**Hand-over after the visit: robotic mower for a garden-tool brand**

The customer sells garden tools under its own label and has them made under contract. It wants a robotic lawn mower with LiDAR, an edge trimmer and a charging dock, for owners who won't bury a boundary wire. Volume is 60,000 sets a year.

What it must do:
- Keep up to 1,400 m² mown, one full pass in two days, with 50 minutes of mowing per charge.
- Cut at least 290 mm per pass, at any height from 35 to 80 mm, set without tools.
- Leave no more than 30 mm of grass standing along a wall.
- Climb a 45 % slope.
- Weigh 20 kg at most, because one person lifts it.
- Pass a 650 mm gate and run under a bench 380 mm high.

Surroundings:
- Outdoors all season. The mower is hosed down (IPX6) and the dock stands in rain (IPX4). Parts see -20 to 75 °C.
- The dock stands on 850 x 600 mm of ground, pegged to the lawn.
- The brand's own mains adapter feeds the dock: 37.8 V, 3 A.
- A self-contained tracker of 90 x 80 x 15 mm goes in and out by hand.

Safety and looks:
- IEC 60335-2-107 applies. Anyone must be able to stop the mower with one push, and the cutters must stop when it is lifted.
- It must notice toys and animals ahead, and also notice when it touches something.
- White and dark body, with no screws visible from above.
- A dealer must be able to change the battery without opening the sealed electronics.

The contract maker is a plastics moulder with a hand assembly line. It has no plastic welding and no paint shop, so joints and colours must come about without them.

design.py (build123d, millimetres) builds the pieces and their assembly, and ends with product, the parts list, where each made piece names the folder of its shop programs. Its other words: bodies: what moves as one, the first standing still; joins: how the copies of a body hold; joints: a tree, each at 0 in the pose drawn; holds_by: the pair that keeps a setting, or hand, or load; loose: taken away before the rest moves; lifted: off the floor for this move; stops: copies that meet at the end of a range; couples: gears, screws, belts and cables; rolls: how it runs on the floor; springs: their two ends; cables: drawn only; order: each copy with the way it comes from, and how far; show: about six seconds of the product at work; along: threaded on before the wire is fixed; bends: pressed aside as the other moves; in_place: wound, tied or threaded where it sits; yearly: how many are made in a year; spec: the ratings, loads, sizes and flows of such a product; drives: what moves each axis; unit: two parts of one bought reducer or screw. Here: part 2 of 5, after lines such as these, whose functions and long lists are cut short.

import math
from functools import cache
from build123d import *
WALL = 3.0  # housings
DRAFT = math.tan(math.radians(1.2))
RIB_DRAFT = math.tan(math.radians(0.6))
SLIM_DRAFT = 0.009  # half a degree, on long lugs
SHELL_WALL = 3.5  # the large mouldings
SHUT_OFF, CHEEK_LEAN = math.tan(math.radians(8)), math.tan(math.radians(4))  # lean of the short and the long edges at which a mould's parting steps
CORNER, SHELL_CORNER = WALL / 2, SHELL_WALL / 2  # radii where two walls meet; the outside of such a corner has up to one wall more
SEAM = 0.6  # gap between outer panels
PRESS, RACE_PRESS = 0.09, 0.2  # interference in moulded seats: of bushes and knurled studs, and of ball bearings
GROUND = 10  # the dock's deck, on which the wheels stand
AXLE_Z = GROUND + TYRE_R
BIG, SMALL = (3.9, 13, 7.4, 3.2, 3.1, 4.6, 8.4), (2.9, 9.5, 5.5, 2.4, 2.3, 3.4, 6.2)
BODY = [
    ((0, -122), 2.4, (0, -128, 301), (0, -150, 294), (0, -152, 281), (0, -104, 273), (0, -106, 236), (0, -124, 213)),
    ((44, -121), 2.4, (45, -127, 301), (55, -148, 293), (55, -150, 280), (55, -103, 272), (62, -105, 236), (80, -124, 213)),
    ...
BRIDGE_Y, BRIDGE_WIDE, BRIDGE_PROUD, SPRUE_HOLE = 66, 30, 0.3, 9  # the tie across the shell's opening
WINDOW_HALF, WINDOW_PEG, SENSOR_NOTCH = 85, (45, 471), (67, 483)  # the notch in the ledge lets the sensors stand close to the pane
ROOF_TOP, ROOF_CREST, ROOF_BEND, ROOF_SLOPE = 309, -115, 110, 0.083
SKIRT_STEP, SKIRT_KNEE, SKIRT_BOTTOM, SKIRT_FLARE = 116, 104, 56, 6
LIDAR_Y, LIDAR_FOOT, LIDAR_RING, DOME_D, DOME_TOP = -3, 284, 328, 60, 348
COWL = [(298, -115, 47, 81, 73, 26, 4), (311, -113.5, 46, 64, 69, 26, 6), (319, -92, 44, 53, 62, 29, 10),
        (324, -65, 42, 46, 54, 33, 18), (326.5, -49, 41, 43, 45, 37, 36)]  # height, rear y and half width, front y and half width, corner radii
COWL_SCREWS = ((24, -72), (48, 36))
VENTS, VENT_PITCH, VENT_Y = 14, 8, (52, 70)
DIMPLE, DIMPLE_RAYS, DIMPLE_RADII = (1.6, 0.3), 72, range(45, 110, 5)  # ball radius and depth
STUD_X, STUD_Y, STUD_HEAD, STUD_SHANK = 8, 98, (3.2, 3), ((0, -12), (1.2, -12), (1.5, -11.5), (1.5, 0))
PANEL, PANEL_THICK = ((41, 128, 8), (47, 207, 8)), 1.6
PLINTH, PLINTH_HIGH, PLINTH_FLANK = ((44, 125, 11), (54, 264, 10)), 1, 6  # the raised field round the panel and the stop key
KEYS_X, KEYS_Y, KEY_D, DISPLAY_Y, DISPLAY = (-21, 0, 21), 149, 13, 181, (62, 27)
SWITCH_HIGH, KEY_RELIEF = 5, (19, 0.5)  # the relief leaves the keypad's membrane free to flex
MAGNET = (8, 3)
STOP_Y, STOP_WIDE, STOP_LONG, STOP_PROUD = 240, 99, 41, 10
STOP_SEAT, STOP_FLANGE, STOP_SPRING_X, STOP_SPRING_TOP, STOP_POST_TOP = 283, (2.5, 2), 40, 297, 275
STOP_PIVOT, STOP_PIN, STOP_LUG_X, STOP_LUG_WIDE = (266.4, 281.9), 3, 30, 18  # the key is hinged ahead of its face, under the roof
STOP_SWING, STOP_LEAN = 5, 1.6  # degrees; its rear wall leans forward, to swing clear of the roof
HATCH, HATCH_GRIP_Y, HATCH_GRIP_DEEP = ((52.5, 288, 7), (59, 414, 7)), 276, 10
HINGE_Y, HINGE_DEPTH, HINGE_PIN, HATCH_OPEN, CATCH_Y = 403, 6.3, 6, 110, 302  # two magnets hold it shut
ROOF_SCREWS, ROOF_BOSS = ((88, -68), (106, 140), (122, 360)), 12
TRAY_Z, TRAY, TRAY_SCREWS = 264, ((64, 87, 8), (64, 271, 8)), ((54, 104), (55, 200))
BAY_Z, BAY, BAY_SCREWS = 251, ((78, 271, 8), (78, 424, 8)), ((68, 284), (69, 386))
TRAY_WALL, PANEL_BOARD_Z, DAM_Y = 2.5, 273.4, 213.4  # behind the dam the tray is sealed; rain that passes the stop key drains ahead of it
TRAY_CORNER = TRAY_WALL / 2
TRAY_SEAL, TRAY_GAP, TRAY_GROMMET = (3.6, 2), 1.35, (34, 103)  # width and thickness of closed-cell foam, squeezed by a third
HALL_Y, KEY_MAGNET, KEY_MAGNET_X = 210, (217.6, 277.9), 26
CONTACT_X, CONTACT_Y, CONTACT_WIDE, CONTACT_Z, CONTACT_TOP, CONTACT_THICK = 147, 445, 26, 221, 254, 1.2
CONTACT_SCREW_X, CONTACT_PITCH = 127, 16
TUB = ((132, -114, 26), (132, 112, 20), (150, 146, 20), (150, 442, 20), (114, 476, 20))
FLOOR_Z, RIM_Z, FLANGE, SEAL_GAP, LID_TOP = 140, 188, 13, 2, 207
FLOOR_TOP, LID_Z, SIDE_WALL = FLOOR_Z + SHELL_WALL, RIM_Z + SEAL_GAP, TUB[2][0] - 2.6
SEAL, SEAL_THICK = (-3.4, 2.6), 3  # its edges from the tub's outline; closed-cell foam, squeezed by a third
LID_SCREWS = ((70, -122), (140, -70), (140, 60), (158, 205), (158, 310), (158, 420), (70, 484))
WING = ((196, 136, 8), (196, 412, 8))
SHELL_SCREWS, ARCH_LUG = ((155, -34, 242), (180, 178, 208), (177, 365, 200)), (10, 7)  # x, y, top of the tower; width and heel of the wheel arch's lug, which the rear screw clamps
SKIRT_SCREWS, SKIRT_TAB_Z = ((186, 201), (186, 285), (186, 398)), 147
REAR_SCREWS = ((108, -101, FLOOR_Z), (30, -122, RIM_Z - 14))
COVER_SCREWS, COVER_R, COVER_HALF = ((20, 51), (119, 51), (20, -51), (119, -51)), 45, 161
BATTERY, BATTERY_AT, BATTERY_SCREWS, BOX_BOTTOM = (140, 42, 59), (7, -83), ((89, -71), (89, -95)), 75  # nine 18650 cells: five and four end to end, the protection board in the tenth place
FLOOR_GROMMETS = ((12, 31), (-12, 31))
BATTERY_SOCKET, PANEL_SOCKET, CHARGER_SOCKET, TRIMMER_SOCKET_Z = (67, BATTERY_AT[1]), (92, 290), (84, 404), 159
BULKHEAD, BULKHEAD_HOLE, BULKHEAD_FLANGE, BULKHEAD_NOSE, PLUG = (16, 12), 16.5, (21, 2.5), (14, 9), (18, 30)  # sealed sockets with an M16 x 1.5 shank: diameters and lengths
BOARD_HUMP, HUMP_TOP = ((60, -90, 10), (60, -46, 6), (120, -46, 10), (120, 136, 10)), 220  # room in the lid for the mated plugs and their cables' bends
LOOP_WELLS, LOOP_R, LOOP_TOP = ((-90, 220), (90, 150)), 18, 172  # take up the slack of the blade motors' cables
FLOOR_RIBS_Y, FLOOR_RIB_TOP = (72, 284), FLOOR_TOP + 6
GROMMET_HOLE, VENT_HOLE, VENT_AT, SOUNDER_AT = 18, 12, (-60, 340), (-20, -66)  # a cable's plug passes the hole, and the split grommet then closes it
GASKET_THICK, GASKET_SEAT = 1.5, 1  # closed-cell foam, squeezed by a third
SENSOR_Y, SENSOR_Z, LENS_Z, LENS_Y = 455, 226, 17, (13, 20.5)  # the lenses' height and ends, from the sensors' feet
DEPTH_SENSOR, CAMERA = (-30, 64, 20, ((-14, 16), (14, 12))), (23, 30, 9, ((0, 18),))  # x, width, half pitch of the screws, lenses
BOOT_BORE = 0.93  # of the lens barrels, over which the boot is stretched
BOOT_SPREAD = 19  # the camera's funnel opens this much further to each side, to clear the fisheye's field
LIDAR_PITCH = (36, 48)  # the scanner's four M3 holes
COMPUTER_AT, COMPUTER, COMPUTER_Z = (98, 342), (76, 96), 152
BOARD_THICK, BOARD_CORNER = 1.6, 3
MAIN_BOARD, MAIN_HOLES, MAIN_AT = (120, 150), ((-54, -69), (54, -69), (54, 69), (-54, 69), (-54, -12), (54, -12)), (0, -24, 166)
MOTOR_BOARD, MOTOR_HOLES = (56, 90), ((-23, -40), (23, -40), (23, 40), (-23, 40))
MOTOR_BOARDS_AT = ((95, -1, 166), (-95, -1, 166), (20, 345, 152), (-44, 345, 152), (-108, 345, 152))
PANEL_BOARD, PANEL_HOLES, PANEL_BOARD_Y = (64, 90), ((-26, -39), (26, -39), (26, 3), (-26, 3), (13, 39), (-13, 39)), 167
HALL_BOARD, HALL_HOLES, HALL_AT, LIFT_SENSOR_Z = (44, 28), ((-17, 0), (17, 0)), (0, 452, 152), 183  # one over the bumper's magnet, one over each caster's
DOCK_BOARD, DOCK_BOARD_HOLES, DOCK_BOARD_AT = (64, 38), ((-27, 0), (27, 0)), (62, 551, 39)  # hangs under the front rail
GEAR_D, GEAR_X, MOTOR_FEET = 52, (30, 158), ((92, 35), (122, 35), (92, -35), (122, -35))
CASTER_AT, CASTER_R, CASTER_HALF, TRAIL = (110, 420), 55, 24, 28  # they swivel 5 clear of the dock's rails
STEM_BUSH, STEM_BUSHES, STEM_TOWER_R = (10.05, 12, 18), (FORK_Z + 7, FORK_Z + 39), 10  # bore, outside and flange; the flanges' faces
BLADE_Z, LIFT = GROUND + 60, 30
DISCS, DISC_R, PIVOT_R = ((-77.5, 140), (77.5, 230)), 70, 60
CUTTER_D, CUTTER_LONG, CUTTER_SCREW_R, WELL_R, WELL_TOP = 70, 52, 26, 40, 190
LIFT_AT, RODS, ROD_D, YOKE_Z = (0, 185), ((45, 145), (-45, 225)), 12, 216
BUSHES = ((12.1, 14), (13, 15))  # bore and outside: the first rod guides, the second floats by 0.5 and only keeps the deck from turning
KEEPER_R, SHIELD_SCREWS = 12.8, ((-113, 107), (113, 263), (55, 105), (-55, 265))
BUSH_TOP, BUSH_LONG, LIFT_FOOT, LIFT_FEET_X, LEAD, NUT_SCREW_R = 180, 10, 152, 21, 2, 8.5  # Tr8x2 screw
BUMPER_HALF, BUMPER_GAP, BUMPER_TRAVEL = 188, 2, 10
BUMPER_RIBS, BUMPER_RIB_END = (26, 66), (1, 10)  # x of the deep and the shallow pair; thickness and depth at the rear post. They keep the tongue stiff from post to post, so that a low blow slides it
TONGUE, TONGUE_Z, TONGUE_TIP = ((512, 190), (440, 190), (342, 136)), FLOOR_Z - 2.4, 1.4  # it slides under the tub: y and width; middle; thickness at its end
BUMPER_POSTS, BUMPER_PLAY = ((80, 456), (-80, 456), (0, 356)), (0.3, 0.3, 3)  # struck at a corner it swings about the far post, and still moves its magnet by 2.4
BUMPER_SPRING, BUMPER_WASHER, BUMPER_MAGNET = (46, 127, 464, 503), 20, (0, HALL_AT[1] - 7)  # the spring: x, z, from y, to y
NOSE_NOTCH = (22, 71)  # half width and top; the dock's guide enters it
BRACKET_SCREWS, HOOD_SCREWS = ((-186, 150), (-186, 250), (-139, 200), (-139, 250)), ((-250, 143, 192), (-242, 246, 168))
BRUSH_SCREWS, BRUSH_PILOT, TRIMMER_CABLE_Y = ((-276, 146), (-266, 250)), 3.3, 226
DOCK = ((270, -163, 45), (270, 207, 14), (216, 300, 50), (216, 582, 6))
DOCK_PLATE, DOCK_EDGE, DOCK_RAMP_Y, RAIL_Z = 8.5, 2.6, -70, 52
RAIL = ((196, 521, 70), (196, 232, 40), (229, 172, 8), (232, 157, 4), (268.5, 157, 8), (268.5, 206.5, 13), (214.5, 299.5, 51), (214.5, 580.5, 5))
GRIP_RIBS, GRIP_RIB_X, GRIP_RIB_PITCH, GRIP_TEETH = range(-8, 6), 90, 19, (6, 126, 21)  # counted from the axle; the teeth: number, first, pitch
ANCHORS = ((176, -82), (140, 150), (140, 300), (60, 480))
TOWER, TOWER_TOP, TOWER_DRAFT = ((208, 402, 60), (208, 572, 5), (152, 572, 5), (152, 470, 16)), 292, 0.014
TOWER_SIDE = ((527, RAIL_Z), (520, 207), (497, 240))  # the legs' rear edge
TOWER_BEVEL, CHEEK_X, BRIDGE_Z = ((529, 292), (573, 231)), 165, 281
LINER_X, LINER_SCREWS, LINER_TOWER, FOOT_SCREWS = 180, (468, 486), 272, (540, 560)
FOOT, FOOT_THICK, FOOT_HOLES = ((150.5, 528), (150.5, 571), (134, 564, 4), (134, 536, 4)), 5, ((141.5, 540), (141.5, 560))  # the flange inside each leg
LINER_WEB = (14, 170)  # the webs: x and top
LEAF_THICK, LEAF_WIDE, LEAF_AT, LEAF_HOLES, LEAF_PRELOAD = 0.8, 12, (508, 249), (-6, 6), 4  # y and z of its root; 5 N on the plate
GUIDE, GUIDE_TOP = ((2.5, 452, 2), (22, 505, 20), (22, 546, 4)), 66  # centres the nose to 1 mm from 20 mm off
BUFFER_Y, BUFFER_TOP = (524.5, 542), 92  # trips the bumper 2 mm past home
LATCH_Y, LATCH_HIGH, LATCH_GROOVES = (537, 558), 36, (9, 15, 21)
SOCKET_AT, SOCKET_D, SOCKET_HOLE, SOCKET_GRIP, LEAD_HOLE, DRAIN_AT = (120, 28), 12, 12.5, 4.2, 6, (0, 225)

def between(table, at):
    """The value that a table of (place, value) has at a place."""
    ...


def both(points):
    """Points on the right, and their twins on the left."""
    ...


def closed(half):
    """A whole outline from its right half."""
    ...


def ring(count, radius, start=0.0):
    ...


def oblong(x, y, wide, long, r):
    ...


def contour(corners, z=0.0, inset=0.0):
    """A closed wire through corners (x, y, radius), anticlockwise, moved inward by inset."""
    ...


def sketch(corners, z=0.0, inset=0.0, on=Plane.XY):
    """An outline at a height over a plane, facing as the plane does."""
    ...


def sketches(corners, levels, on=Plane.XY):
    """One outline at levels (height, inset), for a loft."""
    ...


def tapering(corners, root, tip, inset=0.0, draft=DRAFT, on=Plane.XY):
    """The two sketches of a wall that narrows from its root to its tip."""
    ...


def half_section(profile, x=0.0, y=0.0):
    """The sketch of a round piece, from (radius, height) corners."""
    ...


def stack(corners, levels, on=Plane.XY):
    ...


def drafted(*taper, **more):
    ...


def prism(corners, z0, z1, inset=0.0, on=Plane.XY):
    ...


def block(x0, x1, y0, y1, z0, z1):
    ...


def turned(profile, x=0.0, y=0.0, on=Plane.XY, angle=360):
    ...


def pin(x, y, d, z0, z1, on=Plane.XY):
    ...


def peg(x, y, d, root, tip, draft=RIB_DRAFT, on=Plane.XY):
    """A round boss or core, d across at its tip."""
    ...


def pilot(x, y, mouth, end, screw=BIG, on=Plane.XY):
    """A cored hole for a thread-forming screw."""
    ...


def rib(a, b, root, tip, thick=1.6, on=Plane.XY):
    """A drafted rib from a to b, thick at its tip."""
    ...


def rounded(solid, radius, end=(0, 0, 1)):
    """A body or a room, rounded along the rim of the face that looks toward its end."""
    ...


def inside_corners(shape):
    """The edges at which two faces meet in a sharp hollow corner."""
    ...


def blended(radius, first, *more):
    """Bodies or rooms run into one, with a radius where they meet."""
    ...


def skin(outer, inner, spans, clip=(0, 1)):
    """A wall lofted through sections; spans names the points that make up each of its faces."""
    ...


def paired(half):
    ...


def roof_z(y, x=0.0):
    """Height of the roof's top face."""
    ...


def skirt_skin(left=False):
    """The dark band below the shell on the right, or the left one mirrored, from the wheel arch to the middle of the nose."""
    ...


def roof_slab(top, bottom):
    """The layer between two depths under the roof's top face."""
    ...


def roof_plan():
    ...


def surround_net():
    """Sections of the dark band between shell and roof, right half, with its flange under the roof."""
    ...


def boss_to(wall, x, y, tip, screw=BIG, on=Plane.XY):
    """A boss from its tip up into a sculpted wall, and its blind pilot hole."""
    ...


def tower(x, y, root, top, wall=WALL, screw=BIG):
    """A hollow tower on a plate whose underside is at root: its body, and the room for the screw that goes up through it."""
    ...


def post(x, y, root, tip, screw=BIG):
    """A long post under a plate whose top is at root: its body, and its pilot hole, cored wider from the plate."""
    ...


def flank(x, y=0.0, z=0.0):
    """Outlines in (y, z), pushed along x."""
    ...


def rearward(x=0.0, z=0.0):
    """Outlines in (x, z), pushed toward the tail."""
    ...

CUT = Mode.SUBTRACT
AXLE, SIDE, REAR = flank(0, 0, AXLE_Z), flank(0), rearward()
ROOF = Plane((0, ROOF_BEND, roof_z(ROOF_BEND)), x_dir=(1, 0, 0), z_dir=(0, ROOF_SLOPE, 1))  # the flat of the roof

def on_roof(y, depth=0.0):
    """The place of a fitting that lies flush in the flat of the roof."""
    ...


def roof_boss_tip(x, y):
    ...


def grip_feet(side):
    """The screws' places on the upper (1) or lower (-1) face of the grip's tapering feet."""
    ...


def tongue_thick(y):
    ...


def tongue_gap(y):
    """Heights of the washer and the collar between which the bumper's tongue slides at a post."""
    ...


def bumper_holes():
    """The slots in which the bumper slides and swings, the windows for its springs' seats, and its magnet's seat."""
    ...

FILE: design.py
def make_bumper(holes=True):
    nose = BODY[-1][-1][1]
    x, z, _, seat = BUMPER_SPRING
    with BuildPart() as bumper:
        add(paired(skirt_skin() & block(0, BUMPER_HALF, 400, 600, 0, 300)))
        loft([sketch(oblong(0, TONGUE_Z, wide, tongue_thick(y), 0), -y, on=REAR) for y, wide in TONGUE], ruled=True)
        fillet([edge for edge in inside_corners(bumper.part) if abs(edge.center().Z - TONGUE_Z) < WALL], CORNER)
        add([stack(oblong(k * 10, 86, 4, 28, 1), [(-nose - 3.2 + abs(k) ** 2 * 0.008, 0), (-nose - 8 + abs(k) ** 2 * 0.008, 0.7)], REAR) for k in range(-11, 12)])
        (thick, deep), end, wall = BUMPER_RIB_END, BUMPER_POSTS[-1][1], nose - WALL / 2
        for u, foot in zip(BUMPER_RIBS, ([(wall + SKIRT_FLARE, SKIRT_BOTTOM + 10), (wall + SKIRT_FLARE, SKIRT_KNEE)], [])):
            web = prism([(end, TONGUE_Z), (end, TONGUE_Z - deep), *foot, (wall, SKIRT_STEP), (wall, TONGUE_Z)], -BUMPER_HALF, BUMPER_HALF, on=SIDE)
            add([web & stack(oblong(v, TONGUE_Z, thick, 2 * TONGUE_Z, 0), [(-y, (end - y) * SLIM_DRAFT) for y in (nose + SKIRT_FLARE, end)], REAR) for v in (u, -u)])
        for side in (x, -x):
            add(turned([(6, 2.5 - nose), (5.8, -seat), (3.6, -seat), (3.4, 7 - seat), (1.8, 7 - seat), (1.6, 2.5 - nose)], side, z, REAR))
        loft(tapering(oblong(0, NOSE_NOTCH[1] - 10, 2 * NOSE_NOTCH[0], 20, 2), -nose - SKIRT_FLARE - 1, -nose, draft=0.05, on=REAR), ruled=True, mode=CUT)
        fillet([edge for edge in inside_corners(bumper.part) if any(0.5 < abs(abs(edge.center().X) - u) < 2 for u in BUMPER_RIBS) and edge.center().Y < nose + SKIRT_FLARE - WALL + 0.5], CORNER)
        if holes:
            add(bumper_holes(), mode=CUT)
    return bumper.part


def make_right_surround(drilled=True):
    with BuildPart() as band:
        add(skin(*surround_net(), [(0, 1), (1, 2)]))
        add([block(-1, WINDOW_HALF + 0.2, 400, 500, 0, 400), block(-1, 0.2, -200, 0, 0, 400)], mode=CUT)
        fillet(inside_corners(band.part), TRAY_CORNER)
        notch = closed([(CONTACT_WIDE / 2 + 5 + deep * SHUT_OFF, CONTACT_Z + 2 - deep) for deep in (20, 0)])  # for the charging plate
        extrude(sketch(notch, 110, on=flank(0, CONTACT_Y)), 50, mode=CUT)
        with Locations(*((x, y, roof_z(y, x)) for x, y in ROOF_SCREWS[::1 if drilled else 2])):  # round the roof's bosses
            Hole(SPRUE_HOLE / 2, ROOF_BOSS)
    return band.part


def make_left_surround(drilled=True):
    with BuildPart() as band:
        add(make_right_surround(drilled).mirror(Plane.YZ))
    return band.part


def make_sensor_window():
    with BuildPart() as window:
        outer, inner = (net[-1] for net in surround_net())
        extrude(sketch([(p.Y, p.Z - 0.3 * (k in (2, 3))) for k, p in enumerate(outer + inner[::-1])], -WINDOW_HALF - 1, on=SIDE), 2 * WINDOW_HALF + 2)
        loft(tapering(oblong(0, 470, 2 * WINDOW_HALF, 60, 0), 210, 275, draft=RIB_DRAFT), ruled=True, mode=Mode.INTERSECT)
        with Locations(*down(both([WINDOW_PEG]), roof_z(WINDOW_PEG[1]))):
            Hole(1.75, 12)
    return window.part


def make_sensor_boot():
    """Three black funnels from the lenses to the pane: they keep the emitter's light from the receiver, and dirt from all three.."""
    _, brow, foot = surround_net()[1][-1]
    pane = Plane(brow, (1, 0, 0), Vector(1, 0, 0).cross(foot - brow)).offset(0.4)  # pressed 0.4 onto it
    z, (back, front) = SENSOR_Z + LENS_Z, (-SENSOR_Y - y for y in LENS_Y)
    lenses = [(x + u, d / 2, spread) for (x, _, _, ports), spread in ((DEPTH_SENSOR, 0), (CAMERA, BOOT_SPREAD)) for u, d in ports]

    def funnel(x, start, foot, neck, throat, mouth, spread):
        at = lambda depth: rearward(x, z).offset(depth)
        flare = Solid.make_loft([Wire.make_circle(throat, at(neck)), Wire.make_ellipse(mouth + spread, mouth, at(neck - 10))], ruled=True)
        return turned([(0, start), (foot, start), (throat, neck), (0, neck)], x, z, REAR).fuse(flare)

    with BuildPart() as boot:
        add(prism(oblong(-4.5, z, 113, 31, 4), front - 12, front, on=REAR).split(pane.offset(-1.8), Keep.TOP))
        add([funnel(x, back, r + 1.4, front + 1, r + 1.6, r + 9.8, spread) for x, r, spread in lenses])
        split(bisect_by=pane, keep=Keep.BOTTOM)
        add([funnel(x, back + 1, r * BOOT_BORE - 0.05, front, r * BOOT_BORE + 0.05, r + 8, spread) for x, r, spread in lenses], mode=CUT)
    return boot.part


def cowl_seat(y):
    return round(roof_z(y) + 1.5)


def make_roof():
    under = lambda x, y: roof_z(y, x) - WALL / 2
    stop = oblong(0, STOP_Y, STOP_WIDE + 0.6, STOP_LONG + 0.6, 7.3)
    (near, _, r), (far, front, _) = HATCH
    with BuildPart() as roof:
        add(roof_slab(0, WALL))
        add(Solid.extrude(roof_plan(), (0, 0, 400)), mode=Mode.INTERSECT)
        # bosses for the shell, the panel tray and the bay; pegs for the window
        tips = [(x, y, roof_boss_tip(x, y)) for x, y in ROOF_SCREWS] + [(*p, TRAY_Z + TRAY_WALL) for p in TRAY_SCREWS] + [(*p, BAY_Z + TRAY_WALL) for p in BAY_SCREWS]
        add([peg(x, y, BIG[6], under(x, y), tip) for x, y, tip in both(tips)])
        add([pilot(x, y, tip, under(x, y) - 1.8) for x, y, tip in both(tips)], mode=CUT)
        add([peg(x, y, 3, under(x, y), under(x, y) - 8) for x, y in both([WINDOW_PEG])])
        # opening for the scanner, and seats of the cowl's screws
        extrude(sketch(oblong(0, LIDAR_Y, 72, 72, 12), 290), 30, mode=CUT)
        add([peg(x, y, 7.5, under(x, y), cowl_seat(y) - 5.5) for x, y in both(COWL_SCREWS)])
        add([peg(x, y, SMALL[6], under(x, y), cowl_seat(y)) for x, y in both(COWL_SCREWS)])
        with Locations(*down(both(COWL_SCREWS), ROOF_TOP)):
            Hole(SMALL[5] / 2, 12)
        # rain sensor
        seat = roof_z(STUD_Y) - 1
        loft(sketches(oblong(0, STUD_Y, 2 * STUD_X + 13, 13, 6), [(seat, 0), (seat + 3, -1)]), ruled=True, mode=CUT)
        add([peg(x, STUD_Y, 6.4, seat - 1, seat - 8) for x in (STUD_X, -STUD_X)])
        with Locations(*both([(STUD_X, STUD_Y, seat)])):
            Hole((3 - PRESS) / 2, 9)
        # plinth, seat of the control panel, guide of the stop key, and the hatch's opening with its finger recess
        loft(sketches(closed([(x, y - ROOF_BEND, r) for x, y, r in PLINTH]), [(-PLINTH_HIGH / 2, -1.5 * PLINTH_FLANK), (PLINTH_HIGH, 0)], ROOF), ruled=True)
        add(prism(closed(PANEL), 280, 320, -0.4).split(ROOF.offset(PLINTH_HIGH - PANEL_THICK - 0.1), Keep.TOP), mode=CUT)
        extrude(sketch(closed(PANEL), 280, 6), 40, mode=CUT)
        add(stack(stop, [(STOP_SEAT, -1.8), (300, -2.1)]).split(ROOF.offset(-WALL / 2), Keep.BOTTOM))
        loft(sketches(stop, [(STOP_SEAT - 1, 0), (300, -0.16)]), ruled=True, mode=CUT)
        extrude(sketch(closed([(near - 0.6, HATCH_GRIP_Y, r), (far, front + 0.7, r)]), 260, -SEAM), 40, mode=CUT)
    return roof.part


def cowl_body(wall):
    outlines = [closed([(rear_half, rear, r0), (front_half, front, r1)]) for _, rear, rear_half, front, front_half, r0, r1 in COWL]
    return Solid.make_loft([contour(outline, row[0] - wall * (k > 0) * min(k / 2, 1), wall * (1 - k / 6)) for k, (outline, row) in enumerate(zip(outlines, COWL))])


def cowl_dimples():
    """Rays of dimples round the scanner, over the cowl's crown."""
    (ball, deep), crown, spots = DIMPLE, cowl_body(0), []
    creases = [edge @ (k / 150) for edge in crown.edges() for k in range(151)]
    for x, y in (p for r in DIMPLE_RADII for p in ring(DIMPLE_RAYS, r, 180 / DIMPLE_RAYS) if p[0] > 0 and p[1] + LIDAR_Y < VENT_Y[0] - 6):
        spots += [(p, n) for p, n in crown.find_intersection_points(Axis((x, y + LIDAR_Y, 400), (0, 0, -1)))
                  if n.Z > 0.75 and p.Z > roof_z(p.Y) + 4 and min((p - q).length for q in creases) > ball]
    balls = [Solid.make_sphere(ball, Plane(p + n * (ball - deep), x_dir=n, z_dir=n.cross(Vector(1, 0, 0)))) for p, n in spots]
    return [*balls, *(one.mirror(Plane.YZ) for one in balls)]


def make_cowl():
    with BuildPart() as cowl:
        add(cowl_body(0))
        add(peg(0, LIDAR_Y, 78, LIDAR_RING - 2.5, LIDAR_RING, 0.5))
        add(cowl_body(TRAY_WALL), mode=CUT)
        add(roof_slab(-0.2, 30), mode=CUT)
        bosses, pilots = zip(*(boss_to(cowl.part, x, y, cowl_seat(y), SMALL) for x, y in both(COWL_SCREWS)))
        add(bosses)
        add(pilots, mode=CUT)
        add(peg(0, LIDAR_Y, DOME_D + 2.5, LIDAR_RING + 1, LIDAR_RING - 8, 0.05), mode=CUT)
        add([drafted(oblong((k - (VENTS - 1) / 2) * VENT_PITCH, sum(VENT_Y) / 2, 3.6, VENT_Y[1] - VENT_Y[0], 0), 325, 300) for k in range(VENTS)], mode=CUT)
        add(cowl_dimples(), mode=CUT)
    return cowl.part


def make_control_panel():
    """Own origin: on its face, at the keys."""
    with BuildPart() as panel:
        loft(tapering(closed([(x, y - KEYS_Y, r) for x, y, r in PANEL]), -PANEL_THICK, 0, draft=0.03), ruled=True)
        extrude(sketch(oblong(0, DISPLAY_Y - KEYS_Y, *DISPLAY, 1.5), -PANEL_THICK), PANEL_THICK, mode=CUT)
        with Locations(*((x, 0) for x in KEYS_X)):
            Hole(KEY_D / 2 + 0.4, PANEL_THICK)
        with Locations(*((x, 0, -PANEL_THICK) for x in KEYS_X)):
            Hole(KEY_RELIEF[0] / 2, KEY_RELIEF[1])
    return panel.part


def make_keypad():
    """Three domed keys on a sealing membrane. Own origin: the control panel's."""
    r, foot = KEY_D / 2, PANEL_BOARD_Z + BOARD_THICK + SWITCH_HIGH + 0.4 - roof_z(KEYS_Y) - PLINTH_HIGH
    with BuildPart() as keypad:  # membrane and plungers
        extrude(sketch(oblong(0, 0, 2 * KEYS_X[-1] + KEY_RELIEF[0] + 6, KEY_RELIEF[0] + 6, 4), -PANEL_THICK - 0.8), 0.8)
        for x in KEYS_X:
            add(turned([(0, foot), (2.2, foot), (2.6, -PANEL_THICK - 0.4), (r, -PANEL_THICK - 0.4), (r - 0.1, 0), (r - 2.5, 0.5), (0, 0.5)], x))
            add(peg(x, r - 2, 1, -0.2, 0.9, 0.3))  # the pip that a finger feels
    return keypad.part


def make_stop_key():
    outline, crown = (oblong(0, STOP_Y + lean / 2, STOP_WIDE, STOP_LONG - lean, 7) for lean in (0, STOP_LEAN))
    body = lambda z, foot, head: Solid.make_loft([contour(outline, z, foot), contour(crown, 310, head)], ruled=True)
    (brim, flange), (pivot_y, pivot_z) = STOP_FLANGE, STOP_PIVOT
    with BuildPart() as key:
        add(body(STOP_SEAT - 1, 0, 0.3).split(ROOF.offset(STOP_PROUD), Keep.BOTTOM))
        fillet(key.faces().sort_by(Axis.Z)[-1].edges(), 2.5)
        extrude(sketch(outline, STOP_SEAT - flange, -brim), flange)
        add(rounded(body(STOP_SEAT - 3, 2.2, 2.6).split(ROOF.offset(STOP_PROUD - TRAY_WALL), Keep.BOTTOM), TRAY_CORNER), mode=CUT)
        for x in (STOP_LUG_X, -STOP_LUG_X):  # hinge pins on their lugs
            add(block(x - STOP_LUG_WIDE / 2, x + STOP_LUG_WIDE / 2, STOP_Y + STOP_LONG / 2, pivot_y, STOP_SEAT - flange, STOP_SEAT))
            add(pin(pivot_y, pivot_z, STOP_PIN, x - STOP_LUG_WIDE / 2 - 3, x + STOP_LUG_WIDE / 2 + 3, SIDE))
        top = roof_z(STOP_Y) + STOP_PROUD - 1.4
        for x in (STOP_SPRING_X, -STOP_SPRING_X):
            add(peg(x, STOP_Y, 11, top, STOP_SPRING_TOP - 7))
            add(peg(x, STOP_Y, 8.4, STOP_SPRING_TOP - 8, STOP_SPRING_TOP), mode=CUT)
        (y, z), (d, thick) = KEY_MAGNET, MAGNET
        for x in (KEY_MAGNET_X, -KEY_MAGNET_X):  # lugs with the magnets' pockets
            extrude(sketch(oblong(x, y + 0.5, d + 4, thick + 3.6, 0), STOP_SEAT - flange), flange)
            loft(tapering(oblong(x, y + 0.2, d + 3, thick + 2.8, 0), STOP_SEAT - flange, z - d / 2 - 0.5, draft=RIB_DRAFT), ruled=True)
            loft(tapering(oblong(x, y, d + 0.3, thick + 0.25, 0), z - d / 2 - 1, z + d / 2, draft=SLIM_DRAFT), ruled=True, mode=CUT)
    return key.part


def make_hatch():
    """Own origin: on its face, over the hinge."""
    half, outline = between([(y, x) for x, y, _ in HATCH], HINGE_Y), closed([(x, y - HINGE_Y, r) for x, y, r in HATCH])
    with BuildPart() as hatch:
        extrude(sketch(outline, -WALL), WALL)
        for s in (1, -1):  # hinge pins on their lugs, and the magnet's cup
            add(pin(0, -HINGE_DEPTH, HINGE_PIN, s * (half - 6), s * (half + 6), SIDE))
            add(block(*sorted((s * (half - 6), s * (half + 6))), -HINGE_PIN / 2, HINGE_PIN / 2, -HINGE_DEPTH, -1) & prism(outline, -HINGE_DEPTH - 1, 0))
        add(peg(0, CATCH_Y - HINGE_Y, MAGNET[0] + 2.6, -1, -WALL - MAGNET[1]))
        with Locations((0, CATCH_Y - HINGE_Y, -WALL - MAGNET[1])):
            Hole(MAGNET[0] / 2 + 0.05, MAGNET[1])
    return hatch.part


def tray(outline, floor, screws, inset, gap=0.2):
    """An open box with a dam or step set into it, which is screwed up against the roof."""
    outer = rounded(drafted(closed(outline), 300, floor), TRAY_CORNER + TRAY_WALL, (0, 0, -1)).split(ROOF.offset(-WALL - gap), Keep.BOTTOM)
    box = outer.cut(drafted(closed(outline), 301, floor + TRAY_WALL, TRAY_WALL))
    return blended(TRAY_CORNER, box, inset).cut(*(pin(x, y, BIG[5], floor - 1, floor + 4) for x, y in both(screws)))

def make_panel_tray():
    floor, front = TRAY_Z + TRAY_WALL, TRAY[1][1]
    (pivot_y, pivot_z), slot = STOP_PIVOT, STOP_PIN / 2 + 0.2
    pressed = block(-STOP_WIDE, STOP_WIDE, DAM_Y, front, STOP_SEAT - STOP_FLANGE[1], 300).rotate(Axis((0, *STOP_PIVOT), (1, 0, 0)), STOP_SWING)
    seat = prism([(front, pivot_z - slot), (front, pivot_z + 5), (pivot_y - slot - 0.1, pivot_z + 5), (pivot_y - slot, pivot_z - slot, slot - 0.1)], -STOP_WIDE, STOP_WIDE, on=SIDE)
    with BuildPart() as box:
        dam = rib((1.6 - TRAY[0][0], DAM_Y), (TRAY[0][0] - 1.6, DAM_Y), floor - 0.5, 291, 1.4).split(ROOF.offset(-WALL - TRAY_GAP), Keep.BOTTOM)
        add(tray(TRAY, TRAY_Z, TRAY_SCREWS, dam, TRAY_GAP))
        add([peg(x, PANEL_BOARD_Y + y, SMALL[6], floor - 1, PANEL_BOARD_Z) for x, y in PANEL_HOLES])
        add([pilot(x, PANEL_BOARD_Y + y, PANEL_BOARD_Z, TRAY_Z + 0.9, SMALL) for x, y in PANEL_HOLES], mode=CUT)
        for side in (1, -1):  # the stop key's spring post, its stop, and the cradles of its hinge, which the roof closes
            add(peg(side * STOP_SPRING_X, STOP_Y, 5.9, floor - 1, STOP_POST_TOP))
            add(peg(side * STOP_SPRING_X, STOP_Y, 3.15, STOP_POST_TOP + 1, floor), mode=CUT)
            add(rib((side * (STOP_WIDE / 2 + 0.5), STOP_Y - 12), (side * (STOP_WIDE / 2 + 0.5), STOP_Y + 12), floor - 1, STOP_SEAT).cut(pressed))
            for x in (side * STOP_LUG_X + s * (STOP_LUG_WIDE / 2 + 1.2) for s in (1, -1)):
                add(rib((x, pivot_y - STOP_PIN), (x, front - TRAY_WALL), floor - 1, pivot_z + 1).cut(seat))
        with Locations(*down(both([(22, STOP_Y + 18), (22, DAM_Y + 6)]), TRAY_Z)):  # drains of the stop key's side
            Hole(2.5, TRAY_WALL + 0.5)
        with Locations((*TRAY_GROMMET, TRAY_Z)):
            Hole(GROMMET_HOLE / 2, TRAY_WALL + 0.5)
    return box.part


def tray_seal_outline():
    (half, rear, r), reach = TRAY[0], (TRAY_SEAL[0] - TRAY_WALL) / 2
    return closed([(half + reach, rear - reach - DAM_Y, r + reach), (half + reach, TRAY_SEAL[0] / 2, TRAY_SEAL[0] + 1)])


def make_tray_seal():
    """Own origin: on the middle of the dam."""
    with BuildPart() as seal:
        with BuildSketch():
            add(sketch(tray_seal_outline()))
            add(sketch(tray_seal_outline(), inset=TRAY_SEAL[0]), mode=CUT)
        extrude(amount=TRAY_SEAL[1])
    return seal.part


CATCH = on_roof(HINGE_Y) * Pos(0, CATCH_Y - HINGE_Y, -WALL - MAGNET[1])  # under the hatch's magnet
CATCH_SEAT = round(CATCH.position.Z - 1 - MAGNET[1], 1)


def make_hatch_bay():
    floor, hinge = BAY_Z + TRAY_WALL, (on_roof(HINGE_Y, HINGE_DEPTH)).position
    half, rest = between([(y, x) for x, y, _ in HATCH], HINGE_Y), HATCH[0][1] + 4.5
    with BuildPart() as bay:
        # the floor of the finger recess, and the wall ahead of it on which the hatch rests
        x, top = HATCH[0][0] + 6, round(roof_z(HATCH_GRIP_Y) - HATCH_GRIP_DEEP)
        step = lambda rear, r: closed([(x, BAY[0][1] + rear, r), (x, rest + 1.5, TRAY_CORNER + TRAY_WALL + 0.5)])
        add(tray(BAY, BAY_Z, BAY_SCREWS, drafted(step(2, 0), floor - 0.5, top)))
        add(rounded(drafted(step(1, TRAY_CORNER + TRAY_WALL + 1), BAY_Z - 1, top - TRAY_WALL, TRAY_WALL), TRAY_CORNER), mode=CUT)
        add(rib((1 - HATCH[0][0], rest), (HATCH[0][0] - 1, rest), top - 1, 290, 1.4).split(ROOF.offset(-WALL), Keep.BOTTOM))
        for side in (1, -1):
            add(rib((side * (half + 3), hinge.Y - 10), (side * (half + 3), hinge.Y + 10), floor - 1, hinge.Z + 2, 2.6))
            add(rib((side * (half + 3.2), hinge.Y + 5), (side * (half + 7.2), hinge.Y + 5), floor - 1, hinge.Z - 5))
            add(rib((side * (half + 7.2), hinge.Y - 4), (side * (half + 7.2), hinge.Y + 6.2), floor - 1, hinge.Z + 1))
        r, top = MAGNET[0] / 2 + 0.05, CATCH_SEAT + MAGNET[1]
        add(peg(0, CATCH.position.Y, MAGNET[0] + 2.6, floor - 1, top))
        revolve(half_section([(0, floor), (r - 0.7, floor), (r - 0.5, CATCH_SEAT), (r, CATCH_SEAT), (r, top), (0, top)], 0, CATCH.position.Y), Axis(CATCH.position, (0, 0, 1)), mode=CUT)
        slot = HINGE_PIN / 2 + 0.2
        extrude(sketch([(hinge.Y + slot, hinge.Z - slot, slot - 0.1), (hinge.Y + slot, hinge.Z + 5), (hinge.Y - slot, hinge.Z + 5), (hinge.Y - slot, hinge.Z - slot, slot - 0.1)], -half - 5.5, on=SIDE), 2 * half + 11, mode=CUT)
        with Locations((0, BAY[1][1] - 12, BAY_Z)):  # drain
            Hole(2.5, TRAY_WALL + 1)
    return bay.part


def make_rain_stud():
    r, high = STUD_HEAD
    with BuildPart() as stud:
        with BuildSketch(Plane.XZ):
            with BuildLine():
                Polyline((0, high), *STUD_SHANK, (r, 0), (r, 0.8))
                RadiusArc((r, 0.8), (0, high), -(r ** 2 + (high - 0.8) ** 2) / (2 * (high - 0.8)))
            make_face()
        revolve(axis=Axis.Z)
    return stud.part


def strip(corners, thick, wide):
    """A bent strip along y, from its middle line's corners (x, z, radius)."""
    line = [Vector(x, z) for x, z, *_ in corners]
    sides = []
    for s in (1, -1):
        side = []
        for k, corner in enumerate(corners):
            ways = [(line[i + 1] - line[i]).normalized() for i in (k - 1, k) if 0 <= i < len(line) - 1]
            normals = [Vector(w.Y, -w.X) for w in ways]
            mean = (normals[0] + normals[-1]).normalized()
            p = line[k] + mean * s * thick / 2 / mean.dot(normals[0])
            side.append((p.X, p.Y, corner[2] + s * math.copysign(thick / 2, ways[0].cross(ways[1]).Z)) if len(ways) > 1 else (p.X, p.Y))
        sides.append(side)
    return prism(sides[0] + sides[1][::-1], -wide / 2, wide / 2, on=REAR)


CONTACT_HOLES = [(0, s * CONTACT_PITCH / 2) for s in (1, -1)]
PLATE_REACH = CONTACT_X - CONTACT_SCREW_X - CONTACT_THICK / 2
PLATE_LINE = [(-6, CONTACT_THICK / 2), (PLATE_REACH, CONTACT_THICK / 2, 2.6 * CONTACT_THICK), (PLATE_REACH, CONTACT_TOP - CONTACT_Z)]


def make_charging_plate():
    """Own origin: between its screws, on its seat."""
    with BuildPart() as plate:
        add(strip(PLATE_LINE, CONTACT_THICK, CONTACT_WIDE))
        with Locations(*CONTACT_HOLES):
            Hole(SMALL[5] / 2, 2)
    return plate.part


# ---------------------------------------------------------------- dock
def dock_z(y):
    return min(between([(DOCK[0][1], DOCK_EDGE), (DOCK_RAMP_Y, DOCK_PLATE)], y), DOCK_PLATE)


def make_dock_base(drilled=True):
    rear = DOCK[0][1]
    ramp = Plane((0, rear, DOCK_EDGE), (1, 0, 0), (0, DOCK_EDGE - DOCK_PLATE, DOCK_RAMP_Y - rear))
    rails = [(-x, y, r) for x, y, r in RAIL[::-1]] + list(RAIL)
    with BuildPart() as base:
        add(stack(closed(DOCK), [(0, 0), (2, 0.1), (DOCK_PLATE, 9)]).split(ramp, Keep.BOTTOM))
        # the rails, the guide for the mower's nose and the buffer on it; the radius at their feet ends with the flat of the deck
        rail = stack(rails, [(1, 0), (RAIL_Z - 2, 1.5), (RAIL_Z, 3.2)])
        guide = drafted(closed(GUIDE), 1, GUIDE_TOP, -(DOCK_PLATE - 2) * DRAFT)
        buffer = oblong(0, sum(BUFFER_Y) / 2, 2 * GUIDE[-1][0] - 10, BUFFER_Y[1] - BUFFER_Y[0], 3)
        flat, feet = block(-280, 280, 0, 600, 0, DOCK_PLATE), drafted(closed(DOCK), DOCK_PLATE - 1, DOCK_PLATE + 2, 10, 0.1)
        add([blended(CORNER, rail, guide, drafted(buffer, GUIDE_TOP - 1, BUFFER_TOP)), *(blended(CORNER, flat, wall) & feet for wall in (rail, guide))])
        # grip ribs that run down over the edge, and the teeth on the first two
        rows, (count, first, pitch) = [k * GRIP_RIB_PITCH for k in GRIP_RIBS], GRIP_TEETH
        crests = stack(closed(DOCK), [(2, 1.2), (3.6, 1.4), (GROUND, 9)]).split(ramp.offset(GROUND - DOCK_PLATE), Keep.BOTTOM)
        add([crests & drafted(oblong(x, y, 200, 6, 0), 1, GROUND + 1, draft=0.15) for x, y in both([(GRIP_RIB_X + 100, y) for y in rows])])
        add([stack(oblong(x, y - 0.6, 11, 8, 0), [(dock_z(y) - 1, -0.4), (dock_z(y) + 3, 2)]) for x, y in both([(first + pitch * k, y) for k in range(count) for y in rows[:2]])])
        add(stack(closed(DOCK), [(-1, 4), (DOCK_PLATE - SHELL_WALL, 10.5)]).split(ramp.offset(-SHELL_WALL), Keep.BOTTOM), mode=CUT)
        add(rounded(stack([(x, y, max(r, 7.5)) for x, y, r in rails], [(-1, SHELL_WALL), (RAIL_Z - SHELL_WALL, SHELL_WALL + 1.6)]), SHELL_CORNER), mode=CUT)
        # the room in the guide and the buffer
        tip, end = GUIDE[0][1] + 6, GUIDE[-1][1] - WALL
        half = rounded(drafted([(-30, tip), (1, tip), *((x - WALL, min(y, end), r) for x, y, r in GUIDE[1:]), (-30, end)], 0, GUIDE_TOP - WALL, -0.15), CORNER)
        add([half & half.mirror(Plane.YZ), rounded(drafted([(x, y, 5.5) for x, y, _ in buffer], GUIDE_TOP - WALL - 2, BUFFER_TOP - WALL, WALL), CORNER)], mode=CUT)
        seats = board_holes(DOCK_BOARD_HOLES, DOCK_BOARD_AT)
        add([peg(x, y, SMALL[6], RAIL_Z - 1, z) for x, y, z in seats])
        add([pilot(x, y, z, RAIL_Z - 2.5, SMALL) for x, y, z in seats], mode=CUT)
        # ribs underneath
        under = DOCK_PLATE - 2
        add([rib((x, -60), (x, end), under, 0, 2) for x, end in both([(35, 512), (110, 512), (165, 500)])] + [rib((x, -60), (x, 145), under, 0, 2) for x in (-215, 215)])
        add([rib((-half, y), (half, y), under, 0, 2) for half, places in ((250, (-42, 12, 66, 120)), (188, (190, 260, 330, 390, 440))) for y in places])
        # the pads on which the casters stand
        add([stack(oblong(x, y - TRAIL, 60, 50, 8), [(DOCK_PLATE - 1, -3), (GROUND, 2)]) for x, y in both([CASTER_AT])])
        # sunk holes for the ground anchors, and holes for the tower's screws
        add([rounded(peg(x, y, 31, dock_z(y) - 2, 0, 0.3), WALL, (0, 0, -1)) for x, y in both(ANCHORS)])
        fillet([edge for edge in inside_corners(base.part) if any(math.dist(tuple(edge @ 0.5)[:2], at) < 18 for at in both(ANCHORS))], CORNER)
        sink = Solid.revolve(sketch([(0, -1), (6.5, -1), (6.5, 2.6), (12.5, 2.6, CORNER), (15, 12), (0, 12)], on=REAR), 360, Axis.Z)
        add([sink.translate((x, y, 0)) for x, y in both(ANCHORS)], mode=CUT)
        add([peg(x, y, BIG[6], RAIL_Z - 1, RAIL_Z - 10) for x, y in both(FOOT_HOLES)])
        add([pilot(x, y, RAIL_Z, RAIL_Z - 11) for x, y in both(FOOT_HOLES)], mode=CUT)
        with Locations(*both([(LINER_X, y, RAIL_Z) for y in FOOT_SCREWS])):
            Hole(BIG[5] / 2, 5)
        with Locations(*both([(LINER_X, sum(FOOT_SCREWS) / 2, RAIL_Z)])):
            Hole(LEAD_HOLE / 2, 5)
        if drilled:  # the socket's hole, and a drain where the sprue was
            with Locations(rearward(*SOCKET_AT).offset(-DOCK[-1][1])):
                Hole(SOCKET_HOLE / 2, 12)
            with Locations(DRAIN_AT):
                Hole(SPRUE_HOLE / 2, GROUND)
    return base.part


def tower_body(wall):
    plan = closed(TOWER)
    (y0, z0), (y1, z1) = TOWER_BEVEL
    flare = (TOWER_TOP - RAIL_Z) * TOWER_DRAFT
    body = stack(plan, [(RAIL_Z - wall, wall - flare), (TOWER_TOP - 4 - wall / 2, wall), (TOWER_TOP - 1.2 - wall * 0.8, 1.2 + wall * 0.8), (TOWER_TOP - wall, 4 + wall * 0.15)])
    return body.split(Plane((0, y0, z0), z_dir=(0, z0 - z1, y1 - y0)).offset(-wall), Keep.BOTTOM)


def leg_x(z):
    """The inner face of a leg of the tower."""
    return TOWER[-1][0] - (TOWER_TOP - 4 - z) * TOWER_DRAFT * (TOWER_TOP - RAIL_Z) / (TOWER_TOP - 4 - RAIL_Z)


def latch_grooves(side):
    face = lambda z: TOWER[0][0] + TOWER[-1][0] - leg_x(z)
    bars = [stack(oblong(sum(LATCH_Y) / 2, RAIL_Z + z, 13, 2.4, 0), [(face(RAIL_Z + z) - 0.7, 0.4), (face(RAIL_Z + z) + 3, -0.4)], SIDE) for z in LATCH_GROOVES]
    bars += [drafted(oblong(y, RAIL_Z + LATCH_HIGH / 2 - 1, 1.6, LATCH_HIGH + 2, 0), face(RAIL_Z) + 1, face(RAIL_Z) - WALL - 2, on=SIDE) for y in LATCH_Y]
    return [bar if side > 0 else bar.mirror(Plane.YZ) for bar in bars]


def make_dock_tower(finished=True):
    arm = TOWER_SIDE[-1][1]
    with BuildPart() as shell:
        add(tower_body(0))
        room = tower_body(WALL)
        add(room.fillet(CORNER, [edge for edge in room.edges() if edge.length > 40 and edge.center().Z > arm and TOWER_BEVEL[0][0] < edge.center().Y < TOWER_BEVEL[1][0] - 10]), mode=CUT)
        extrude(sketch([(380, RAIL_Z - 5), (TOWER_SIDE[0][0] + 0.2, RAIL_Z - 5), TOWER_SIDE[1], TOWER_SIDE[2], (380, arm)], -230, on=SIDE), 460, mode=CUT)
        loft(tapering(oblong(0, 436, 2 * CHEEK_X + 2, 114, 0), BRIDGE_Z, arm - 2, 0.9, draft=-CHEEK_LEAN), ruled=True, mode=CUT)  # room for the mower's nose
        seats = both([(LINER_X, y) for y in LINER_SCREWS])
        add([peg(x, y, BIG[6], TOWER_TOP - 1, LINER_TOWER) for x, y in seats])
        add([pilot(x, y, LINER_TOWER, TOWER_TOP - WALL) for x, y in seats], mode=CUT)
        foot = drafted(FOOT, RAIL_Z, RAIL_Z + FOOT_THICK)
        add([foot, foot.mirror(Plane.YZ)])
        with Locations(*down(both(FOOT_HOLES), RAIL_Z)):
            Hole(BIG[5] / 2, FOOT_THICK + 1)
        if finished:
            add(latch_grooves(1) + latch_grooves(-1), mode=CUT)
            with Locations(*within(LEAVES, down([(u, 0) for u in LEAF_HOLES], 0))):  # for the contacts' screws
                Hole(SMALL[5] / 2, WALL + 1)
    return shell.part


def make_dock_liner():
    """Closes a leg and the arm over it. Own origin: on the leg's centre plane."""
    (y0, z0), (y1, z1), (y2, z2) = TOWER_SIDE
    toe, heel = FOOT_SCREWS[-1] + 8, CONTACT_Y - 16
    profile = [(y0, z0), (toe, z0), (toe, z0 + WALL), (y0 + WALL, z0 + WALL), (y1 + WALL, z1 + 1), (y2 + 1.5, z2 + WALL), (heel, z2 + WALL), (heel, z2), (y2, z2), (y1, z1)]
    with BuildPart() as liner:
        extrude(sketch(profile, -40, on=SIDE), 80)
        loft(sketches([(13, heel - 5), (25, 470), (25, toe + 5), (-25, toe + 5), (-25, 470), (-13, heel - 5)], [(z0 - 1, -2.9), (z2 + 6, -0.2)]), ruled=True, mode=Mode.INTERSECT)
        x, top = LINER_WEB
        web = prism([(y0 + WALL / 2, z0 + 1), (toe - 2, z0 + 1), (between([(z0, y0), (z1, y1)], top) + WALL / 2, top)], -40, 40, on=SIDE)
        add([web & rib((u, y1), (u, toe), z0, top, 1.1) for u in (x, -x)])
        fillet(inside_corners(liner.part), CORNER)
        towers, rooms = zip(*(tower(0, y, z2, LINER_TOWER) for y in LINER_SCREWS))
        add(towers)
        add(rooms, mode=CUT)
        add([peg(0, y, BIG[6], z0 + 1, z0 + 12) for y in FOOT_SCREWS])
        add([pilot(0, y, z0, z0 + 12) for y in FOOT_SCREWS], mode=CUT)
        with Locations((0, sum(FOOT_SCREWS) / 2, z0)):
            Hole(LEAD_HOLE / 2, 5)
    return liner.part


LEAF_ROOT, LEAF_CROWN = 14, LEAF_AT[0] - CONTACT_Y
LEAF_RISE = leg_x(LEAF_AT[1]) - CONTACT_X - LEAF_THICK / 2 + 0.35
DOCK_LEAF = [(-11, LEAF_THICK / 2), (LEAF_ROOT, LEAF_THICK / 2, 4), (LEAF_CROWN, LEAF_RISE, 6), (LEAF_CROWN + 29, LEAF_RISE - 18)]  # its end is a ramp that catches a plate 18 off its line


def make_dock_contact():
    """A long leaf on edge, which the charging plate wipes along. Own origin: between its screws, on the leg's face."""
    with BuildPart() as leaf:
        add(strip(DOCK_LEAF, LEAF_THICK, LEAF_WIDE))
        with Locations(*((u, 0) for u in LEAF_HOLES)):
            Hole(SMALL[5] / 2, 2)
    return leaf.part


# ---------------------------------------------------------------- chassis
def board_holes(holes, at):
    return [(at[0] + x, at[1] + y, at[2]) for x, y in holes]


BOARD_SEATS = [*board_holes(MAIN_HOLES, MAIN_AT), *(p for at in MOTOR_BOARDS_AT for p in board_holes(MOTOR_HOLES, at)), *board_holes(HALL_HOLES, HALL_AT)]
COMPUTER_SEATS = [(COMPUTER_AT[0] + x, COMPUTER_AT[1] + y, COMPUTER_Z) for x, y in both([(COMPUTER[0] / 2 - 5, s * (COMPUTER[1] / 2 - 5)) for s in (1, -1)])]
LIFT_SENSOR_SEATS = both([(CASTER_AT[0], CASTER_AT[1] + u, LIFT_SENSOR_Z) for u, _ in HALL_HOLES])
WALL_LEAN = 0.9 / (RIM_Z - WALL - FLOOR_Z - 1)  # the draft of the tub's side
TRIMMER_SOCKET = Plane(((RIM_Z - WALL + 1 - TRIMMER_SOCKET_Z) * WALL_LEAN - TUB[2][0], TRIMMER_CABLE_Y, TRIMMER_SOCKET_Z), (0, 1, 0), (-1, 0, -WALL_LEAN))
TUB_GROMMETS = [(x, y, FLOOR_TOP) for x, y in FLOOR_GROMMETS] + [(x, y, LOOP_TOP) for x, y in LOOP_WELLS]
ROD_REACH = math.dist(RODS[0], LIFT_AT)
KEEPERS = [tuple(p + (c - p) * KEEPER_R / ROD_REACH for p, c in zip(rod, LIFT_AT)) for rod in RODS]  # their screws hold the bushes and wipers in
LIFT_SEATS = [(LIFT_AT[0] + x, LIFT_AT[1], LIFT_FOOT) for x in (LIFT_FEET_X, -LIFT_FEET_X)]


def trimmer_socket_hole():
    return pin(0, 0, BULKHEAD_HOLE, -TUB[2][0] - 2, 6 - TUB[2][0], flank(0, TRIMMER_CABLE_Y, TRIMMER_SOCKET_Z))


def motor_tunnels(wall):
    """The rooms over the gear motors; the floor stays flat between them, for the grommets."""
    bore = pin(0, 0, GEAR_D + 7 + 2 * wall, -200, 200, AXLE)
    return [bore & drafted(oblong(x, 0, 200, 100, 0), AXLE_Z, FLOOR_Z + 20, -wall) for x in (GEAR_X[0] + 97, -GEAR_X[0] - 97)]


def well(x, y, r, floor, top, foot, crown):
    """A drafted drum on a floor, or the room in it, with a radius at its foot and at its crown."""
    root = r + (top - floor) * DRAFT
    section = [(0, floor - 1), (root + foot + 0.2, floor - 1), (root + foot + 0.2, floor), (root, floor, foot), (r, top, crown), (0, top)]
    return Solid.revolve(sketch(section, on=REAR), 360, Axis.Z).translate((x, y, 0))


def make_tub(side_hole=True):
    outline, flange_z = closed(TUB), RIM_Z - WALL
    spring_x, spring_z, spring_y, _ = BUMPER_SPRING
    low, high = GROUND + STEM_BUSHES[0] + 1, GROUND + STEM_BUSHES[1] - 1
    guides, socket = [(x, y, (d - PRESS) / 2) for (x, y), (_, d) in zip(RODS, BUSHES)], (STEM_BUSH[1] - PRESS) / 2
    with BuildPart() as tub:
        loft(sketches(outline, [(FLOOR_Z, 2.6), (FLOOR_Z + 2, 0.9), (flange_z + 1, 0)]), ruled=True)
        extrude(sketch(outline, flange_z, -FLANGE), RIM_Z - flange_z)
        extrude(sketch(closed(WING), flange_z), RIM_Z - flange_z)
        add([prism(oblong(x - math.copysign(5, x), y, 28, 24, 8), flange_z, RIM_Z) for x, y, _ in both(SHELL_SCREWS[:1])])
        fillet([edge for edge in inside_corners(tub.part) if edge.center().Z < flange_z + 0.1], CORNER)
        add(rounded(stack(outline, [(FLOOR_TOP, SHELL_WALL + 0.8), (RIM_Z + 1, SHELL_WALL)]), SHELL_CORNER, (0, 0, -1)).cut(*motor_tunnels(SHELL_WALL)), mode=CUT)
        add(motor_tunnels(0), mode=CUT)
        # wells for the blade motors, guides of the lift, and the casters' bearing towers
        wells = [(x, y, WELL_R, WELL_TOP) for x, y in DISCS] + [(x, y, LOOP_R, LOOP_TOP - SHELL_WALL) for x, y in LOOP_WELLS]
        add([well(x, y, r + WALL, FLOOR_TOP, top + SHELL_WALL, CORNER, CORNER + WALL) for x, y, r, top in wells])
        for rod, disc, loop, y in zip(RODS, DISCS[::-1], LOOP_WELLS[::-1], FLOOR_RIBS_Y):  # each guide is braced to the two wells beside it and to a floor rib
            slope = Plane((*rod, BUSH_TOP), z_dir=(0, (BUSH_TOP - FLOOR_RIB_TOP + 1) / (y - rod[1]), 1))
            add([rib(rod, disc, FLOOR_TOP - 1, BUSH_TOP - 3, 2), rib(rod, loop, FLOOR_TOP - 1, LOOP_TOP - 5, 2), rib(rod, (rod[0], y), FLOOR_TOP - 1, BUSH_TOP - 3, 2).split(slope, Keep.BOTTOM)])
        add([well(x, y, r, FLOOR_Z, top, CORNER + WALL, CORNER) for x, y, r, top in wells], mode=CUT)
        add([turned([(0, FLOOR_TOP - 1), (12.4, FLOOR_TOP - 1), (10.3, FLOOR_TOP + 3), (9.9, BUSH_TOP - 1), (0, BUSH_TOP - 1)], x, y) for x, y in RODS]
            + [peg(x, y, BIG[6], FLOOR_TOP - 1, BUSH_TOP) for x, y in KEEPERS])
        add([pilot(x, y, mouth, end) for x, y in KEEPERS for mouth, end in ((FLOOR_Z, FLOOR_Z + 14), (BUSH_TOP, FLOOR_Z + 17))], mode=CUT)
        add([turned([(0, FLOOR_Z), (9, FLOOR_Z), (9, FLOOR_Z + 3), (bush, FLOOR_Z + 3), (bush, FLOOR_Z + 3 + BUSH_LONG), (bush - 0.7, FLOOR_Z + 3 + BUSH_LONG),
                    (bush - 0.4, BUSH_TOP - BUSH_LONG - 2), (bush, BUSH_TOP - BUSH_LONG - 2), (bush, BUSH_TOP - 1.5), (bush + 0.5, BUSH_TOP - 1), (10.3, BUSH_TOP - 1), (10.4, BUSH_TOP + 1), (0, BUSH_TOP + 1)], x, y) for x, y, bush in guides], mode=CUT)
        r = STEM_TOWER_R
        add([turned([(0, low), (r - 0.2, low), (r + 0.1, FLOOR_Z + 1), (r - 0.2, high), (0, high)], x, y) for x, y in both([CASTER_AT])] + [peg(x, y, SMALL[6], FLOOR_TOP - 1, z) for x, y, z in LIFT_SENSOR_SEATS])
        x, y = CASTER_AT
        add([rib((s * a, b), (s * u, v), FLOOR_TOP - 1, high - 9, 2) for s in (1, -1)
             for a, b, u, v in ((x + r - 1, y, SIDE_WALL, y), (x, y + r - 1, x, 473.4), (x - r + 1, y, x - 44, y), (x, y - r + 1, x, y - 26))])
        add([turned([(0, low), (socket + 0.4, low), (socket, low + 0.5), (socket, low + BUSH_LONG), (5.3, low + BUSH_LONG), (5.5, high - BUSH_LONG), (socket, high - BUSH_LONG), (socket, high - 0.5), (socket + 0.4, high), (0, high)], x, y)
             for x, y in both([CASTER_AT])], mode=CUT)
        add([hole for x, y, z in LIFT_SENSOR_SEATS for hole in (pilot(x, y, z, z - 10, SMALL), peg(x, y, 2.8, FLOOR_Z - 1, z - 13))], mode=CUT)
        # closed bosses for screws that come from below
        below = [*both([REAR_SCREWS[0][:2], *COVER_SCREWS, *BATTERY_SCREWS]), *BRACKET_SCREWS[2:]]
        add([peg(x, y, BIG[6], FLOOR_TOP - 1, FLOOR_Z + 14.5) for x, y in below])
        hanging = [(x, y, AXLE_Z) for x, y in both(MOTOR_FEET)] + [(x, y, tongue_gap(y)[0]) for x, y in BUMPER_POSTS]
        add([peg(x, y, BIG[6], FLOOR_Z + 1, z) for x, y, z in hanging] + [peg(x, y, BIG[6], FLOOR_TOP - 1, FLOOR_Z + 11) for x, y in BUMPER_POSTS]
            + [peg(x, y, BUMPER_WASHER, FLOOR_Z + 1, tongue_gap(y)[1]) for x, y in BUMPER_POSTS] + [peg(x, y, BIG[6], flange_z + 1, z) for x, y, z in both(REAR_SCREWS[1:])])
        add([pilot(x, y, FLOOR_Z, FLOOR_Z + 12) for x, y in below] + [pilot(x, y, z, max(z + 13, FLOOR_Z + 0.5)) for x, y, z in hanging]
            + [pilot(x, y, z, z + 12) for x, y, z in both(REAR_SCREWS[1:])], mode=CUT)
        # bosses for the boards, the computer and the lift motor; the lid's bosses under the flange
        inside = [*BOARD_SEATS, *COMPUTER_SEATS, *LIFT_SEATS]
        add([peg(x, y, SMALL[6], FLOOR_TOP - 1, z) for x, y, z in inside] + [peg(x, y, BIG[6], flange_z + 1, RIM_Z - 12) for x, y in both(LID_SCREWS)])
        add([pilot(x, y, z, FLOOR_TOP - 1, SMALL) for x, y, z in inside] + [pilot(x, y, RIM_Z, RIM_Z - 13) for x, y in both(LID_SCREWS)], mode=CUT)
        # towers under the shell, and posts for the skirts and the trimmer, each braced to the side wall
        posts = [(x, y, SKIRT_TAB_Z) for x, y in both(SKIRT_SCREWS)] + [(x, y, FLOOR_Z) for x, y in BRACKET_SCREWS[:2]]
        bodies, rooms = zip(*(tower(x, y, flange_z, top) for x, y, top in both(SHELL_SCREWS)), *(post(x, y, RIM_Z, z) for x, y, z in posts))
        add(bodies)
        add([rib((math.copysign(SIDE_WALL + 0.3, x), y), (x - math.copysign(3, x), y), flange_z + 1, max(z, FLOOR_Z + 4), 1.8) for x, y, z in posts])
        add(rooms, mode=CUT)
        with Locations(*TUB_GROMMETS):
            Hole(GROMMET_HOLE / 2, SHELL_WALL + 1)
        with Locations((*BATTERY_SOCKET, FLOOR_TOP)):
            Hole(BULKHEAD_HOLE / 2, SHELL_WALL + 1)
        if side_hole:
            add(trimmer_socket_hole(), mode=CUT)
        # seats of the bumper's springs, and ribs in the floor
        seat = lambda x: [(x + 7.5, spring_y + 8), (x + 5.6, spring_y + 8), (x + 5.6, spring_y), (x - 5.6, spring_y), (x - 5.6, spring_y + 8), (x - 7.5, spring_y + 8), (x - 7.5, spring_y - 2), (x + 7.5, spring_y - 2)]
        add([stack(seat(x), [(FLOOR_Z + 1, -0.12), (spring_z - 7, 0.08)]) for x in (spring_x, -spring_x)]
            + [rib((-half, y), (half, y), FLOOR_TOP - 1, FLOOR_RIB_TOP, 2) for half, y in zip((129.4, SIDE_WALL), FLOOR_RIBS_Y)])
    return tub.part


def sensor_screws():
    return [(x + s * pitch, SENSOR_Y) for x, _, pitch, _ in (DEPTH_SENSOR, CAMERA) for s in (1, -1)]


def lidar_screws():
    return both([(LIDAR_PITCH[0] / 2, LIDAR_Y + s * LIDAR_PITCH[1] / 2) for s in (1, -1)])


LIDAR_GASKET = oblong(0, 0, 48, 58, 6), [(0, 0, 14), *((x, y - LIDAR_Y, 3.4) for x, y in lidar_screws())]  # outline, and holes for the cable and the screws
SENSOR_GASKET = oblong(-9, 0, 94, 18, 3), [*((x, 0, 8) for x, *_ in (DEPTH_SENSOR, CAMERA)), *((x, 0, 3.4) for x, _ in sensor_screws())]

def gasket(outline, holes):
    with BuildPart() as sheet:
        with BuildSketch():
            add(sketch(outline))
            for x, y, d in holes:
                with Locations((x, y)):
                    Circle(d / 2, mode=CUT)
        extrude(amount=GASKET_THICK)
    return sheet.part


def make_lidar_gasket():
    return gasket(*LIDAR_GASKET)


def make_sensor_gasket():
    return gasket(*SENSOR_GASKET)


def make_lid():
    outline = closed(TUB)
    humps = [(oblong(0, LIDAR_Y, 72, 76, 12), LIDAR_FOOT), (oblong(*LIFT_AT, 136, 130, 20), YOKE_Z + LIFT + 14), (oblong(0, SENSOR_Y, 124, 30, 6), SENSOR_Z), (closed(BOARD_HUMP), HUMP_TOP)]
    feet = grip_feet(-1)
    with BuildPart() as lid:
        extrude(sketch(outline, LID_Z, -FLANGE), WALL)
        add(rounded(stack(outline, [(LID_Z + 1, 0), (LID_TOP, 0.5)]), SHELL_WALL))
        add([rounded(stack(plan, [(LID_TOP - 1, -(top - LID_TOP) * DRAFT), (top, 0)]), CORNER + WALL) for plan, top in humps])
        fillet(inside_corners(lid.part), CORNER)
        add(blended(WALL - 0.5, rounded(stack(outline, [(LID_Z - 1, SHELL_WALL), (LID_TOP - SHELL_WALL, SHELL_WALL + 0.6)]), SHELL_CORNER),
                    *(rounded(stack(plan, [(LID_TOP - 5, WALL - (top - LID_TOP) * DRAFT), (top - WALL, WALL)]), CORNER) for plan, top in humps)), mode=CUT)
        add([peg(x, y, 7.6, LID_Z + 1, RIM_Z) for x, y in both(LID_SCREWS)] + [peg(x, y, BIG[6], LID_TOP - 1, z) for x, y, seat in feet for z in (seat, LID_TOP - 13.5)]
            + [rib((-half, y), (half, y), LID_TOP - 1, LID_TOP - 11, 2) for half, y in ((SIDE_WALL, 310), (SIDE_WALL, 390))])
        add([pilot(x, y, z, z - 12) for x, y, z in feet], mode=CUT)
        with Locations(*down(both(LID_SCREWS), LID_Z)):
            Hole(BIG[5] / 2, WALL + 1)
        with Locations((*VENT_AT, LID_TOP), (*SOUNDER_AT, HUMP_TOP)):
            Hole(VENT_HOLE / 2, 5)
        with Locations(*down([PANEL_SOCKET, CHARGER_SOCKET], LID_TOP)):
            Hole(BULKHEAD_HOLE / 2, 5)
        # seats of the gaskets under the scanner and the front sensors
        for (outline, holes), y, top in ((LIDAR_GASKET, LIDAR_Y, LIDAR_FOOT), (SENSOR_GASKET, SENSOR_Y, SENSOR_Z)):
            extrude(sketch([(u, y + v, r) for u, v, r in outline], top - GASKET_SEAT, -0.8), GASKET_SEAT, mode=CUT)
            for u, v, d in holes:
                with Locations((u, y + v, top)):
                    Hole(d / 2, WALL + 1)
    return lid.part


def make_lid_seal():
    with BuildPart() as seal:
        with BuildSketch():
            add(sketch(closed(TUB), inset=SEAL[0]))
            add(sketch(closed(TUB), inset=SEAL[1]), mode=CUT)
        extrude(amount=SEAL_THICK)
    return seal.part
